**Parallel action pliers with fine, smooth jaws**

**Who needs them**
- Jewellers, watchmakers and model makers hold soft wire, sheet and small nuts.
- Ordinary pliers close at an angle. They mark soft metal and slip off nuts.

**What they must do**
- Keep the gripping faces parallel within 0.1 mm over 30 mm, at any opening.
- Open at least 9 mm, to take an M5 nut across its 8 mm flats.
- Offer at least 30 mm of flat, smooth face.
- Reach into tight places: each tip at most 2.5 mm wide and 2 mm high.
- Let a straight 2 mm wire run between the jaws and out between the handles.
- Open and close in one hand.

**Size and mass**
- At most 140 mm long when closed.
- At most 100 mm across the handles when fully open.
- At most 130 g.

**Loads**
- A normal squeeze is 100 N, with the middle of the hand about 60 mm behind the pivot. It must give at least 250 N at the tips.
- A squeeze of 200 N, with work at the tips and at any opening, must leave no permanent set.

**Environment**
- Indoor bench use, with sweaty or oily hands.
- Steel nuts and wire must not dent the gripping faces.

**Business**
- 20,000 a year.
- Factory cost of at most €9 each.
- No other product has to fit it.

**Design reasoning**

**What the squeeze does to the joint**

The main load case is a 200 N squeeze, 60 mm behind the centre, with work at the tips. The jaws must travel at least 4.5 mm each, within a 100 mm hand span. The tip force limits the leverage: 100 × 60 / 250 allows an effective arm of at most 24 mm.

**Keeping the faces parallel**

1. **Crossed handles carry two separate jaws.** A plain pivot is cheaper. With tips 40 mm ahead of it and 9 mm apart, though, the faces stand at 13°, and a nut is held on its corners. Here each jaw pivots on a screw in one handle, and its tail slot rides on a guide rivet in the other.

2. **Screw and guide rivet both sit 17.3 mm from the centre.** As the handles turn, both pins move towards the midline by nearly the same amount, and the line between them keeps its direction, 3.25° off the midline. The jaw shifts without tilting. The rivet slides 6.7 mm along the slot, from 25.1 mm behind the screw when open to 31.8 mm when closed.

3. **The 17.3 mm arm balances force against hand span.** Closed, its effective length is 16.27 mm, so 100 N gives 100 × 60 / 16.27 = 369 N at the tips before friction. Each handle swings 20.4° for a 10.6 mm opening.

4. **Each jaw toes in by 0.4°.** Tip load pushes the tips apart. Four running clearances of 0.03 mm over 31.8 mm give 0.22° of tilt, and the handles spring further. The toe-in offsets this at the cost of parallelism without load.

**Leaving a path for the wire**

5. **Two short centre rivets replace a through pin.** A 5 mm pin on the midline would leave (9 − 5) / 2 = 2 mm on each side at a 9 mm opening, which is no clearance for a 2 mm wire. The short rivets leave 5.0 mm between their tails.

6. **There is no return spring.** A finger between the grips opens the tool. This saves a piece and keeps the wire's path free.

**Handles light enough for fine work**

7. **Each handle is one folded sheet, 1.5 mm thick.** The front is a fork and the rear is rolled into a tube about 10 mm deep. Solid grips of the same outline would fill a 44 mm² bore over about 45 mm in each handle. That adds 31 g to a 114 g tool and breaks the 130 g limit. An open channel would put two raw edges against the finger that opens the tool.

8. **The strip is cold-rolled HC460LA.** It folds to a radius of half its thickness and yields at 460 MPa. The parts list carries S355, the nearest and weaker grade, with HC460LA as the stock to order.

9. **Only the outer fork is stepped.** It stands out 1.66 mm round the centre, one sheet plus 0.16 mm, then returns at the ears and guide rivet. A straight wide fork would need a thicker jaw or 1.66 mm spacers. With the steps, both forks are 6.43 mm wide inside at the jaws, so one jaw design serves both sides.

10. **The crossing gap of 0.16 mm covers the limits.** A step 0.1 mm low, strip 0.04 mm over its nominal thickness and two 0.008 mm zinc layers still leave 0.004 mm.

**Jaws that are fine but hard**

11. **Jaws are 16MnCr5, case hardened and ground to 6.35 mm.** This leaves 0.04 mm a side in the forks, which steadies the tips. The nose tapers to 1.9 × 1.6 mm. The flat face is 36.8 mm long and ends at a relief for the centre rivets' tails.

12. **The slot is open at the rear.** The guide rivets can then be set before the jaws go in. The slot's front end stops the opening.

**Pins sized at full opening**

13. **The worst pin loads come with the jaws wide open.** The effective arm falls to 13.2 mm, so 200 N gives 200 × 60 / 13.2 = 909 N at the tips. Moments about the pins, 25.1 mm apart with the tip 26.3 mm ahead of the screw, give about 1,860 N on the screw and 950 N on the guide rivet.

- Jaw screw, 3.94 mm: 1,860 / (2 × 12.2) = 76 MPa in shear.
- Guide rivet, 3.44 mm: 950 / (2 × 9.3) = 51 MPa in shear. Its line contact with the slot is the harder case, at about 1,790 MPa. A shank that yields at 900 MPa would start to give way there at about 1,600 MPa. It is therefore hardened to yield at 1,120 MPa, which allows about 1.79 × 1,120 = 2,000 MPa.
- Centre rivets: 200 + 950 + 1,860 ≈ 3,010 N, shared by two solid 4.94 mm sections, gives 79 MPa.

**Making 20,000 a year**

The cost aim favours pressing and cold heading, shared pieces and a standard nut. There are twelve pieces of seven kinds.

- **Handles:** blank, coin the grip pattern, press the outer one's steps, fold, pierce, close the tube, ream and zinc plate. The fork's fold has a 1.2 mm inside radius. A 0.2 mm seam gap lets the bath drain.
- **Jaws:** blank from 6.5 mm bar; mill the face, then hole and slot in one holding, then the nose; case harden, grind, blacken and oil.
- **Centre rivets:** cold head in C10C with a shoulder and hollow tail, then zinc plate.
- **Guide rivets:** head one dome in 23MnB4, induction harden the shank between the cheeks to yield at 1,120 MPa, zinc plate, and bake out the hydrogen that could crack it. The tail end stays soft, as the other dome is formed from it at assembly.
- **Jaw screws:** extrude and head 23MnB4, slot, undercut, roll the thread and zinc plate.
- **Nuts:** buy ISO 4032 M3.5.

**Putting it together**

1. Pass the inner fork through the outer fork.
2. Insert a centre rivet from each side and roll its tail over inside.
3. Close each fork on a 6.43 mm gauge and spin its guide rivet over.
4. Slide in the jaws, tails first.
5. Insert the screws from opposite faces. Run the nuts down until 0.04 mm of play a side is left and the jaws move freely, then peen the ends.
6. Oil the joints; check opening, tips and wire passage.

**Check against the brief**

- **Parallel within 0.1 mm over 30 mm:** missed without load. Two jaws at 0.4° give 2 × 30 × sin 0.4° = 0.42 mm. I estimate that this closes up near the working squeeze; to be tested. Less toe-in alone would let the play part the tips under load, and closer pins cost more. Question to the buyer: may the 0.1 mm be judged at the working squeeze?
- **Opening:** met, 10.6 mm at the tips, the narrowest place.
- **Flat face:** met, 36.8 mm.
- **Tips:** met, 1.9 × 1.6 mm.
- **2 mm wire:** met with the jaws part open; 5.0 mm between the rivet tails.
- **One-handed use:** to be tested, as the fingers must also open it.
- **Closed length:** met, 42.5 mm ahead of the centre plus 81.7 mm behind, about 124 mm.
- **Open span:** met, 87 mm.
- **Mass:** met as drawn, about 114 g; to be checked again with the outer handle's thicker strip, which may add 16 g at most.
- **Tip force:** to be tested. It is 369 N closed and 455 N open before friction, so about a third can be lost.
- **No set at 200 N:** missed to the letter. Near closing, I estimate 610 MPa in a small spot at the outer handle's front step, above the strip's 460 MPa; wide open is worse. Guide rivet contact reaches about 1,790 MPa wide open, against an estimated 2,000 MPa at first yield. Any lasting set must be measured. The outer handle needs thicker strip, its gauge to be worked out wide open, and longer rivets and a longer jaw screw to suit.
- **Dents in the faces:** to be tested; the faces are case hardened.
- **Sweat and oil:** to be tested; handles and pins are zinc plated, jaws blackened and oiled.
- **€9 cost:** not costed. One jaw design, sheet handles, headed pins and bought nuts serve it.

Other weak spots remain. The hard case takes up much of the fine tips, which could chip. A splinter could hit an eye, so the case there must be thinner, its depth found by overloading tips; they may then dent sooner. The centre pivots are soft and need oil. Pressed forks scatter by more than the side play, so I expect to ease some of them at assembly.

The model below doesn't yet have the thicker strip with its longer pins or the thinner case. Both hold up its release, as does the buyer's answer.

design.py (build123d, millimetres) builds the pieces and their assembly, and ends with product, the parts list, where each made piece names the folder of its shop programs. Its other words: bodies: what moves as one, the first standing still; joins: how the copies of a body hold; joints: a tree, each at 0 in the pose drawn; holds_by: the pair that keeps a setting, or hand, or load; stops: copies that meet at the end of a range; loops: pins that close a linkage; order: each copy with the way it comes from, and how far; show: about six seconds of the product at work; stands: false if it is held, hung or bolted down; set: formed after fitting; along: threaded on before the wire is fixed; yearly: how many are made in a year; spec: the ratings, loads, sizes and flows of such a product; tolerances: datums, sizes and fits that matter, by piece.

FILE: design.py
"""Snipe nose parallel action pliers, 125 mm, with smooth jaws."""
from functools import cache
from math import asin, atan, cos, degrees, radians, sin, tan

from build123d import *


# Linkage: screw and guide rivet lie equally far from the centre, which keeps the jaws parallel
arm = 17.3
screw_angle, guide_angle = 3.5, 10  # off the straight back of a handle
spread = 29
full_opening = 10.6  # at the tips
toe_in = 0.4  # degrees a jaw: the tips meet first, and the faces lie parallel once the grip takes up the play

# Jaw, ground on its face and both sides: origin on the screw, gripping face toward -y
jaw_bar, jaw_thick, jaw_high, face_to_screw = 6.5, 6.35, 11.5, 5.7
nose_long, tip_wide, tip_high = 26.3, 1.9, 1.6
taper_end, nose_end = -6.5, 3.2  # where the sides and the back stop tapering
nose_round, tip_round = 2.2, 0.5
tail_long, tail_bevel, blank_round = 35.5, 4.8, 1.5
jaw_hole, slot_wide = 4, 3.5  # the handles are reamed to the same sizes
relief_wide, relief_floor, relief_deep = 10, 4.5, 3.6  # clears the tails of the centre rivets
tail_back = 0.5  # the tails stand back from the face, so that they never meet

# Handle: origin on the centre rivet, x along the straight back
sheet = 1.5
handle_strip = "cold-rolled forming strip HC460LA, EN 10268, thickness +-0.04"  # folds to a radius of half its thickness
side_play = 0.04  # keeps the tips in line; the nuts and the guide rivets draw the forks to it
fork_wide = jaw_thick + 2 * (side_play + sheet)
fork_out = fork_wide / 2
step_limit = 0.1  # plus or minus, on the height of the pressed step
cross_play = 0.16  # between the cheeks at the crossing: room for the limits of step and strip, and for the zinc
step = sheet + cross_play  # the outer fork stands this far out at the crossing
# The steps lie between the inner cheek's sweep and the heads: direction, start from the centre, length, inside radius
front_step, rear_step = (180, 12, 1.7, 1.5), (30, 10.5, 3, 2.3)
ear_r = 5.2
fork_front = -arm - 2 * ear_r  # the fold runs on past the ears with one radius, and is trimmed off ahead of the mouth
back, mouth, mouth_round, mouth_fillet = 11.3, 17.8, 2.7, 1.5
bow_start, bow_r, tail_cut = 40, 53, -10.2
tail_land, tail_round = 0.5, 6  # blunt the tail where it meets the palm
seam_start, seam_gap = 34, 0.2
cheek_top = back - mouth_round - 0.1  # just short of the fold, so that the cheeks stay flat where the jaws pass
# Edges of the sheet, seen from the side; the notch behind the ear is shallow, as the neck there carries the grip
cheek_back = [(mouth, cheek_top), (4, cheek_top), (-3.5, 7.4), (-8.6, 4), (-12, 2.9)]
cheek_front = [(-5, -8.4), (10, -5), (22.5, -0.7)]
throat_edge = [(28, 0.9), (30.5, 1.3), (32.5, 1.1), (seam_start, 0)]
# Sections of the grip: place along the back, depth, width, corner radius
neck_rows = [(fork_front, 24, fork_wide, mouth_round), (mouth, 24, fork_wide, mouth_round), (30, 13, fork_wide, 4),
             (32, 11.3, fork_wide, 4.2), (34.5, 10.4, fork_wide, 4.4), (bow_start, 10.2, fork_wide, 4.6)]
bow_rows = [neck_rows[-1], (50, 10.2, 10, 4.8), (60, 10.3, 10.4, 4.9), (70, 10.3, 10.9, 5),
            (80, 10.1, 11.3, 4.9), (90, 9.8, 11.6, 4.8), (100, 9.6, 11.9, 4.7)]
# Coined grip pattern: rings along the crest and along each shoulder, joined by slanting lines
ring_count, ring_first, ring_pitch, ring_d = 9, 33, 5.4, 2.6
shoulder_across, shoulder_drop, shoulder_lean = 0.385, 1.6, 0.6  # share of the width; mm below the crest; cosine of its slope
line_wide, line_deep = 0.4, 0.15

# Rivets, screws and nuts
head_rim = 0.3
hole_play = 0.06  # comes off the pins
centre_head, centre_head_high = 7.4, 1.3  # two short rivets leave the throat open
centre_shoulder, centre_shank, centre_tail, centre_tail_high = 6 - hole_play, 5 - hole_play, 6.2, 0.7
centre_bore, centre_lip = 3.6, 0.3  # the tail is hollow, so that a thin anvil can roll it over inside the fork
centre_seat = step + 0.2  # length of the shoulder, which leaves the outer cheek free
guide_d = slot_wide - hole_play
guide_head, guide_tail, guide_head_high = 4.4, 4.2, 1.2
screw_d, screw_pitch, screw_head, screw_head_high, screw_crown = 3.5, 0.6, 6, 2.4, 0.6  # thread M3.5, crowned cheese head
screw_shank = jaw_hole - hole_play  # plain through the jaw and both cheeks
shank_end = 0.25 - fork_out  # just short of the nut's seat, so that the nut sets the side play
screw_neck, thread_end = 2.6, shank_end - 2 * screw_pitch
driver_wide, driver_deep = 1, 1.2  # for an ISO 2380 blade, 1 x 5.5
nut_flats, nut_high = 6, 2.8  # ISO 4032 M3.5
peen_d, peen_high = 4.2, 0.7
cone = tan(radians(30))  # slope of the nut's chamfers, and of the shank's end, which leads it into the holes


def polar(r, angle):
    return Vector(r * cos(radians(angle)), r * sin(radians(angle)))


screw_at, guide_at = polar(-arm, screw_angle), polar(arm, guide_angle)
tip_to_screw = face_to_screw + nose_long * sin(radians(toe_in))
spread_shut = degrees(asin(tip_to_screw / arm)) - screw_angle
spread_open = degrees(asin((tip_to_screw + full_opening / 2) / arm)) - screw_angle
guide_line = (guide_angle - screw_angle) / 2  # from screw to guide rivet, off the midline
slot_angle = guide_line - toe_in
slot_start = 2 * arm * cos(radians(spread_open + screw_angle + guide_line)) + hole_play / 2  # the opening stop
relief_at = arm * cos(radians(spread_shut + screw_angle))
jaw_face, jaw_back = -face_to_screw, jaw_high - face_to_screw
nose_slope = (jaw_high - tip_high) / (nose_long + nose_end)
# Sections of the nose: x, width, y of its back, corner radius
nose_rows = [(x, wide, jaw_back + nose_slope * (x - nose_end), r) for x, wide, r in
             [(-nose_long, tip_wide, tip_round), (taper_end, jaw_bar, nose_round), (tail_long, jaw_bar, nose_round)]]
# Corners of the jaw behind the nose
jaw_corners = [(relief_at - relief_wide / 2, jaw_face), (relief_at - relief_floor / 2, jaw_face + relief_deep),
               (relief_at + relief_floor / 2, jaw_face + relief_deep), (relief_at + relief_wide / 2, jaw_face + tail_back),
               (tail_long - tail_bevel, jaw_face + tail_back), (tail_long, jaw_face + tail_back + tail_bevel), (tail_long, jaw_back)]
bow_centre = Vector(bow_start, back - bow_r)
tail_turn = degrees(asin((tail_cut - bow_centre.Y) / bow_r))
tail_tip = bow_start + polar(bow_r, tail_turn).X - tail_land
neck_start = shank_end - cone * (screw_shank - screw_neck) / 2
centre_floor = [(centre_bore / 2, -sheet), (0, cone * centre_bore / 2 - sheet)]


def on_back(s):
    """The plane across the grip, s along its back; its x points out of the back."""
    turn = degrees(max(s - bow_start, 0) / bow_r)
    at = Vector(min(s, bow_start), bow_centre.Y) + polar(bow_r, 90 - turn)
    return Plane(at, x_dir=polar(1, 90 - turn), z_dir=polar(1, -turn))


@cache
def grip(inset, deep=None):
    """The solid that lies inset under the grip's skin. With deep, its sides run on straight, as before the seam is closed."""
    skin = []
    for rows in (neck_rows, bow_rows):
        with BuildPart() as length:
            for s, depth, wide, corner in rows:
                depth = deep or depth
                with BuildSketch(on_back(s)), Locations((-depth / 2, 0)):
                    RectangleRounded(depth - 2 * inset, wide - 2 * inset, corner - inset)
            loft(ruled=rows is neck_rows)
        skin += [face for face in length.faces() if abs(face.center().X - bow_start) > 0.01]
    return Solid(Shell(skin))


def stepped(angle, start, step_long, step_radius, rise, inset):
    """The solid within a fork that steps in by rise on each side, from start along the direction angle."""
    half, bend = fork_out - inset, start - inset * tan(atan(rise / step_long) / 2)
    with BuildPart() as fork:
        with BuildSketch(Plane.XZ.rotated((0, 0, angle))) as profile:
            Polygon((-50, 0), (50, 0), (50, half), (bend + step_long, half), (bend, half + rise), (-50, half + rise), align=None)
            fillet(profile.vertices().sort_by_distance((bend, half + rise))[0], step_radius + sheet - inset)
            fillet(profile.vertices().sort_by_distance((bend + step_long, half))[0], step_radius + inset)
            mirror(about=Plane.XZ)
        extrude(amount=50, both=True)
    return fork.part


def form(inset, rise, deep=None):
    """The solid that lies inset under the skin of fork and grip together."""
    if not rise:
        return grip(inset, deep)
    angle, start, step_long, _ = rear_step
    behind_step = Plane(polar(start + step_long + 1, angle), z_dir=polar(1, angle))
    with BuildPart() as body:
        with Locations((fork_front, back - inset)):
            Box(60, (deep or neck_rows[0][1]) - 2 * inset, 20, align=(Align.MIN, Align.MAX, Align.CENTER))
        add(stepped(*front_step, rise, inset), mode=Mode.INTERSECT)
        add(stepped(*rear_step, rise, inset), mode=Mode.INTERSECT)
        fillet([edge for edge in body.edges().group_by(Axis.Y)[-1] if abs(edge.center().Z) > 1], mouth_round - inset)
        split(bisect_by=behind_step, keep=Keep.BOTTOM)
        add(split(grip(inset, deep), behind_step, mode=Mode.PRIVATE))
    return body.part


def outline(*free_edge):
    """The handle seen from the side, with free_edge between the cheek and the tail."""
    over, under = screw_at + polar(ear_r, 75), screw_at + polar(ear_r, 255)
    tip = Vector(tail_tip + 2 * tail_land, tail_cut)
    with BuildSketch() as side:
        with BuildLine():
            ThreePointArc(over, screw_at + polar(ear_r, 180), under)
            Spline(under, *cheek_front, tangents=[polar(1, -15), polar(1, 19)])
            Polyline(cheek_front[-1], *free_edge, tip, (tip.X, 2 * back), (mouth, 2 * back), *cheek_back[:2])
            Spline(*cheek_back[1:], over, tangents=[polar(1, 180), polar(1, 165)])
        make_face()
        fillet(side.vertices().sort_by_distance(cheek_back[0])[0], mouth_fillet)
    return side.sketch


def section_at(s):
    """Depth, width and corner radius of the grip, s along its back."""
    rows = neck_rows + bow_rows[1:]
    a, b = next((a, b) for a, b in zip(rows, rows[1:]) if s < b[0])
    return [p + (q - p) * (s - a[0]) / (b[0] - a[0]) for p, q in zip(a[1:], b[1:])]


def ring_place(s, row):
    """A ring's middle as (x, z), and how much the bow shortens it; row 0 is the crest, 1 and -1 the shoulders."""
    wide, plane = section_at(s)[1], on_back(s)
    return Vector((plane.origin - plane.x_dir * shoulder_drop * abs(row)).X, row * shoulder_across * wide), plane.z_dir.X


@cache
def grooves():
    """The pattern that is coined into the back of a grip."""
    crest = [(ring_first + k * ring_pitch, 0) for k in range(ring_count)]
    shoulders = [(s + ring_pitch / 2, row) for s, _ in crest[:-1] for row in (1, -1)]
    with BuildPart() as pattern:
        with BuildSketch(Plane.XZ.offset(-back - 1)):
            for s, row in shoulders:
                for way in (1, -1):
                    SlotArc(Edge.make_line(ring_place(s, row)[0], ring_place(s + way * ring_pitch / 2, 0)[0]), line_wide)
            for r, mode in ((ring_d / 2, Mode.ADD), (ring_d / 2 - line_wide, Mode.SUBTRACT)):
                for s, row in crest + shoulders:
                    at, lean = ring_place(s, row)
                    with Locations(at):
                        Ellipse(r * lean, r * (shoulder_lean if row else 1), mode=mode)
        extrude(amount=30)
        add(grip(line_deep, 35), mode=Mode.SUBTRACT)
    return pattern.part


def handle_holes(centre_pin):
    return [(at, round(d + hole_play, 2)) for at, d in [(screw_at, screw_shank), (Vector(), centre_pin), (guide_at, guide_d)]]


def pressed(rise, centre_pin, free_edge, deep=None):
    """One sheet, folded into a fork and a grip."""
    with BuildPart() as handle:
        add(form(0, rise, deep))
        add(form(sheet, rise, deep), mode=Mode.SUBTRACT)
        extrude(outline(*free_edge), amount=10, both=True, mode=Mode.INTERSECT)
        with BuildSketch(Plane.XZ), Locations((tail_tip - tail_round, 0)):
            Rectangle(2 * tail_round, 3 * tail_round, align=(Align.MIN, Align.CENTER))
            Circle(tail_round, mode=Mode.SUBTRACT)
        extrude(amount=2 * back, both=True, mode=Mode.SUBTRACT)
        for at, d in handle_holes(centre_pin):
            with Locations(at):
                Cylinder(d / 2, 20, mode=Mode.SUBTRACT)
        with Locations(bow_centre):  # the seam
            Cylinder(bow_r - 5, seam_gap, mode=Mode.SUBTRACT)
        add(grooves(), mode=Mode.SUBTRACT)
    return handle.part


def make_inner_handle():
    return pressed(0, centre_shank, [*throat_edge, (seam_start, tail_cut)])


def make_outer_handle():
    return pressed(step, centre_shoulder, [*throat_edge, (seam_start, tail_cut)])


def make_jaw():
    with BuildPart() as jaw:
        for x, wide, top, r in nose_rows:
            with BuildSketch(Plane.YZ.offset(x)) as section:
                with Locations((jaw_face, 0)):
                    Rectangle(top - jaw_face, wide, align=(Align.MIN, Align.CENTER))
                fillet(section.vertices().group_by(Axis.X)[-1], r)
        loft(ruled=True)
        with BuildSketch() as side:
            Polygon((-nose_long, jaw_face), *jaw_corners, (-nose_long, jaw_back), align=None)
            fillet(side.vertices().filter_by(lambda v: v.X > 0), blank_round)
            Circle(jaw_hole / 2, mode=Mode.SUBTRACT)
            SlotCenterPoint(polar(tail_long, slot_angle), polar(slot_start, slot_angle), slot_wide, mode=Mode.SUBTRACT)
        extrude(amount=jaw_thick / 2, both=True, mode=Mode.INTERSECT)
    return jaw.part


def turned(*points, domes=()):
    with BuildPart() as piece:
        with BuildSketch(Plane.XZ):
            with BuildLine():
                Polyline(*points)
                ends = [points[0], points[-1]]
                for r, z, pole in domes:
                    TangentArc((0, pole), (r, z), tangent=(1, 0))
                    ends[ends.index((r, z))] = (0, pole)
                Line(*ends)
            make_face()
        revolve(axis=Axis.Z)
    return piece.part


def centre_rivet_with(*tail):
    """z = 0 is the shoulder, which seats on the inner cheek and leaves the outer cheek free."""
    r, seat = centre_head / 2, centre_seat
    return turned((r, seat + head_rim), (r, seat), (centre_shoulder / 2, seat), (centre_shoulder / 2, 0), (centre_shank / 2, 0), *tail,
                  domes=[(r, seat + head_rim, seat + centre_head_high)])


def make_centre_rivet():
    r, bore, end = centre_tail / 2, centre_bore / 2, -sheet - centre_tail_high
    return centre_rivet_with((centre_shank / 2, -sheet), (r, -sheet), (r, end + centre_lip), (r - centre_lip, end),
                             (bore + centre_lip, end), (bore, end + centre_lip), *centre_floor)


def guide_rivet_with(*tail, domes=()):
    r, rim = guide_head / 2, fork_out + head_rim
    return turned((r, rim), (r, fork_out), (guide_d / 2, fork_out), *tail, domes=[(r, rim, fork_out + guide_head_high), *domes])


def make_guide_rivet():
    r, rim = guide_tail / 2, -fork_out - head_rim
    return guide_rivet_with((guide_d / 2, -fork_out), (r, -fork_out), (r, rim), domes=[(r, rim, -fork_out - guide_head_high)])


def jaw_screw_with(*tail, domes=()):
    r, top = screw_head / 2, fork_out + screw_head_high
    with BuildPart() as screw:
        add(turned((r, top - screw_crown), (r, fork_out), (screw_shank / 2, fork_out), (screw_shank / 2, shank_end), (screw_neck / 2, neck_start),
                   (screw_neck / 2, thread_end), (screw_d / 2, thread_end), *tail, domes=[(r, top - screw_crown, top), *domes]))
        with Locations((0, 0, top)):
            Box(2 * screw_head, driver_wide, 2 * driver_deep, mode=Mode.SUBTRACT)
    return screw.part


def make_jaw_screw():
    """Its end is peened over the nut, which keeps the side play as set."""
    end = -fork_out - nut_high
    return jaw_screw_with((screw_d / 2, end), (peen_d / 2, end), domes=[(peen_d / 2, end, end - peen_high)])


def make_nut():
    r = nut_flats / 2 - 0.1
    with BuildPart() as nut:
        with BuildSketch():
            RegularPolygon(nut_flats / 2, 6, major_radius=False)
        extrude(amount=nut_high)
        add(turned((screw_d / 2, 0), (r, 0), (r + 1, cone), (r + 1, nut_high - cone), (r, nut_high), (screw_d / 2, nut_high)), mode=Mode.INTERSECT)
    return nut.part


# The near half of the tool is the far half turned over
mid = fork_out + nut_high + peen_high
far = Pos(0, 0, mid)
near = far * Rot(180, 0, 0)
screw_xy, guide_xy = polar(-arm, -spread - screw_angle), polar(arm, spread + guide_angle)

if __name__ == "__main__":
    jaw, centre_rivet, guide_rivet, screw, nut = make_jaw(), make_centre_rivet(), make_guide_rivet(), make_jaw_screw(), make_nut()
    assembly = Compound(children=[
        far * Rot(0, 0, spread) * make_inner_handle(),  # Inner handle-1
        near * Rot(0, 0, spread) * make_outer_handle(),  # Outer handle-1
        *[side * Pos(screw_xy) * Rot(0, 0, toe_in) * jaw for side in (far, near)],  # Jaw
        *[side * Pos(0, 0, fork_out) * centre_rivet for side in (far, near)],  # Centre rivet
        *[side * Pos(guide_xy) * Rot(180, 0, 0) * guide_rivet for side in (far, near)],  # Guide rivet
        *[side * Pos(screw_xy) * Rot(0, 0, 85) * screw for side in (far, near)],  # Jaw screw
        *[side * Pos(screw_xy) * Pos(0, 0, -fork_out - nut_high) * Rot(0, 0, 5) * nut for side in (far, near)],  # Nut
    ])

up, down = [0, 0, 1], [0, 0, -1]
shut, wide_open = 2 * (spread - spread_shut), 2 * (spread - spread_open)
pivot_range = [-shut / 2, -wide_open / 2]
off_rivet = tail_long - (guide_xy - screw_xy).length + 1
product = {
    "name": "Snipe nose parallel action pliers, 125 mm",
    "yearly": 20000,
    "pieces": {
        "Inner handle": {"folder": "inner_handle", "material": "structural steel S355", "stock": handle_strip, "finish": "zinc steel"},
        "Outer handle": {"folder": "outer_handle", "material": "structural steel S355", "stock": handle_strip, "finish": "zinc steel"},
        "Jaw": {"folder": "jaw", "material": "case-hardening steel 16MnCr5", "finish": "blackened steel"},
        "Centre rivet": {"folder": "centre_rivet", "material": "cold-heading steel C10C", "finish": "zinc steel", "set": True},
        "Guide rivet": {"folder": "guide_rivet", "material": "bolt steel 23MnB4", "finish": "zinc steel", "set": True},
        "Jaw screw": {"folder": "jaw_screw", "material": "bolt steel 23MnB4", "finish": "zinc steel", "set": True,
                      "threads": [{"male": True, "d": screw_d, "pitch": screw_pitch, "from": [0, 0, thread_end], "to": [0, 0, -fork_out - nut_high]}]},
        "Nut": {"bought": "hexagon nut ISO 4032 M3.5", "material": "steel", "finish": "zinc steel", "grams": 0.5,
                "threads": [{"male": False, "d": screw_d, "pitch": screw_pitch, "from": [0, 0, 0], "to": [0, 0, nut_high]}]},
    },
    "bodies": {
        "near jaw": ["Jaw-2"],
        "inner handle": ["Inner handle-1", "Centre rivet-1", "Centre rivet-2", "Guide rivet-1", "Jaw screw-2", "Nut-2"],
        "outer handle": ["Outer handle-1", "Guide rivet-2", "Jaw screw-1", "Nut-1"],
        "far jaw": ["Jaw-1"],
    },
    # Rivets and screw ends are spun over; each nut is run down to set the side play, and is not drawn tight
    "joins": [["Centre rivet-1", "Inner handle-1", "stake"], ["Centre rivet-2", "Inner handle-1", "stake"],
              ["Guide rivet-1", "Inner handle-1", "stake"], ["Guide rivet-2", "Outer handle-1", "stake"],
              ["Jaw screw-1", "Nut-1", "stake"], ["Jaw screw-2", "Nut-2", "stake"]],
    "joints": [
        {"name": "squeeze", "type": "hinge", "on": "inner handle", "moves": "outer handle", "at": [0, 0, mid], "axis": up,
         "range": [wide_open, shut], "holds_by": "hand"},
        {"name": "near pivot", "type": "hinge", "on": "near jaw", "moves": "inner handle", "at": [screw_xy.X, -screw_xy.Y, mid], "axis": up,
         "range": pivot_range},
        {"name": "far pivot", "type": "hinge", "on": "outer handle", "moves": "far jaw", "at": [screw_xy.X, screw_xy.Y, mid], "axis": up,
         "range": pivot_range},
    ],
    "loops": [
        {"type": "slot", "between": ["far jaw", "inner handle"], "at": [guide_xy.X, guide_xy.Y, mid], "axis": up, "along": polar(1, guide_line)},
        {"type": "slot", "between": ["near jaw", "outer handle"], "at": [guide_xy.X, -guide_xy.Y, mid], "axis": up, "along": polar(1, -guide_line)},
    ],
    "stops": [{"joint": "squeeze", "at": shut, "between": ["Jaw-1", "Jaw-2"]},
              {"joint": "squeeze", "at": wide_open, "between": ["Guide rivet-1", "Jaw-1"]},
              {"joint": "squeeze", "at": wide_open, "between": ["Guide rivet-2", "Jaw-2"]}],
    "order": [
        {"put": ["Outer handle-1"]},
        {"put": ["Inner handle-1"], "from": polar(1, spread), "travel": 45},
        {"put": ["Centre rivet-1"], "from": up, "travel": 10},
        {"put": ["Centre rivet-2"], "from": down, "travel": 10},
        {"put": ["Guide rivet-1"], "from": down, "travel": 15},
        {"put": ["Guide rivet-2"], "from": up, "travel": 15},
        {"put": ["Jaw-1"], "path": [polar(-off_rivet, guide_line), [-40, 0, 0]]},
        {"put": ["Jaw-2"], "path": [polar(-off_rivet, -guide_line), [-40, 0, 0]]},
        {"put": ["Jaw screw-1"], "from": up, "travel": 18},
        {"put": ["Jaw screw-2"], "from": down, "travel": 18},
        {"put": ["Nut-1"], "from": down, "travel": 8},
        {"put": ["Nut-2"], "from": up, "travel": 8},
    ],
    "show": [{"move": {"squeeze": shut}, "seconds": 1.3}, {"move": {"squeeze": wide_open}, "seconds": 1.7},
             {"move": {"squeeze": shut}, "seconds": 1.7}, {"move": {"squeeze": 0}, "seconds": 1.3}],
    # The pins keep their play through plating and hardening; the jaw's thickness is ground to suit the gauge that sizes the forks
    "tolerances": {
        "Outer handle": {"datums": [[-arm - jaw_hole, 0, -fork_out]],
                         "features": [{"at": [0, centre_head, -fork_out - step], "place": step_limit}]},
        "Jaw": {"datums": [[relief_at, 0, -jaw_thick / 2], [0, jaw_face, 0], [jaw_hole / 2, 0, 0]],
                "features": [{"at": [relief_at, 0, jaw_thick / 2], "place": 0.015}]},
        "Centre rivet": {"features": [{"at": [centre_shoulder / 2, 0, centre_seat / 2], "size": "h10"}]},
        "Guide rivet": {"features": [{"at": [guide_d / 2, 0, 0], "size": [-0.04, 0.02]}]},
        "Jaw screw": {"features": [{"at": [screw_shank / 2, 0, 0], "size": "h10"}]},
    },
    "stands": False,  # held in the hand
    "spec": {"grams": 114, "loads": [{"joint": "squeeze", "newtons": 200}]},  # the proof squeeze, twice the working one
}
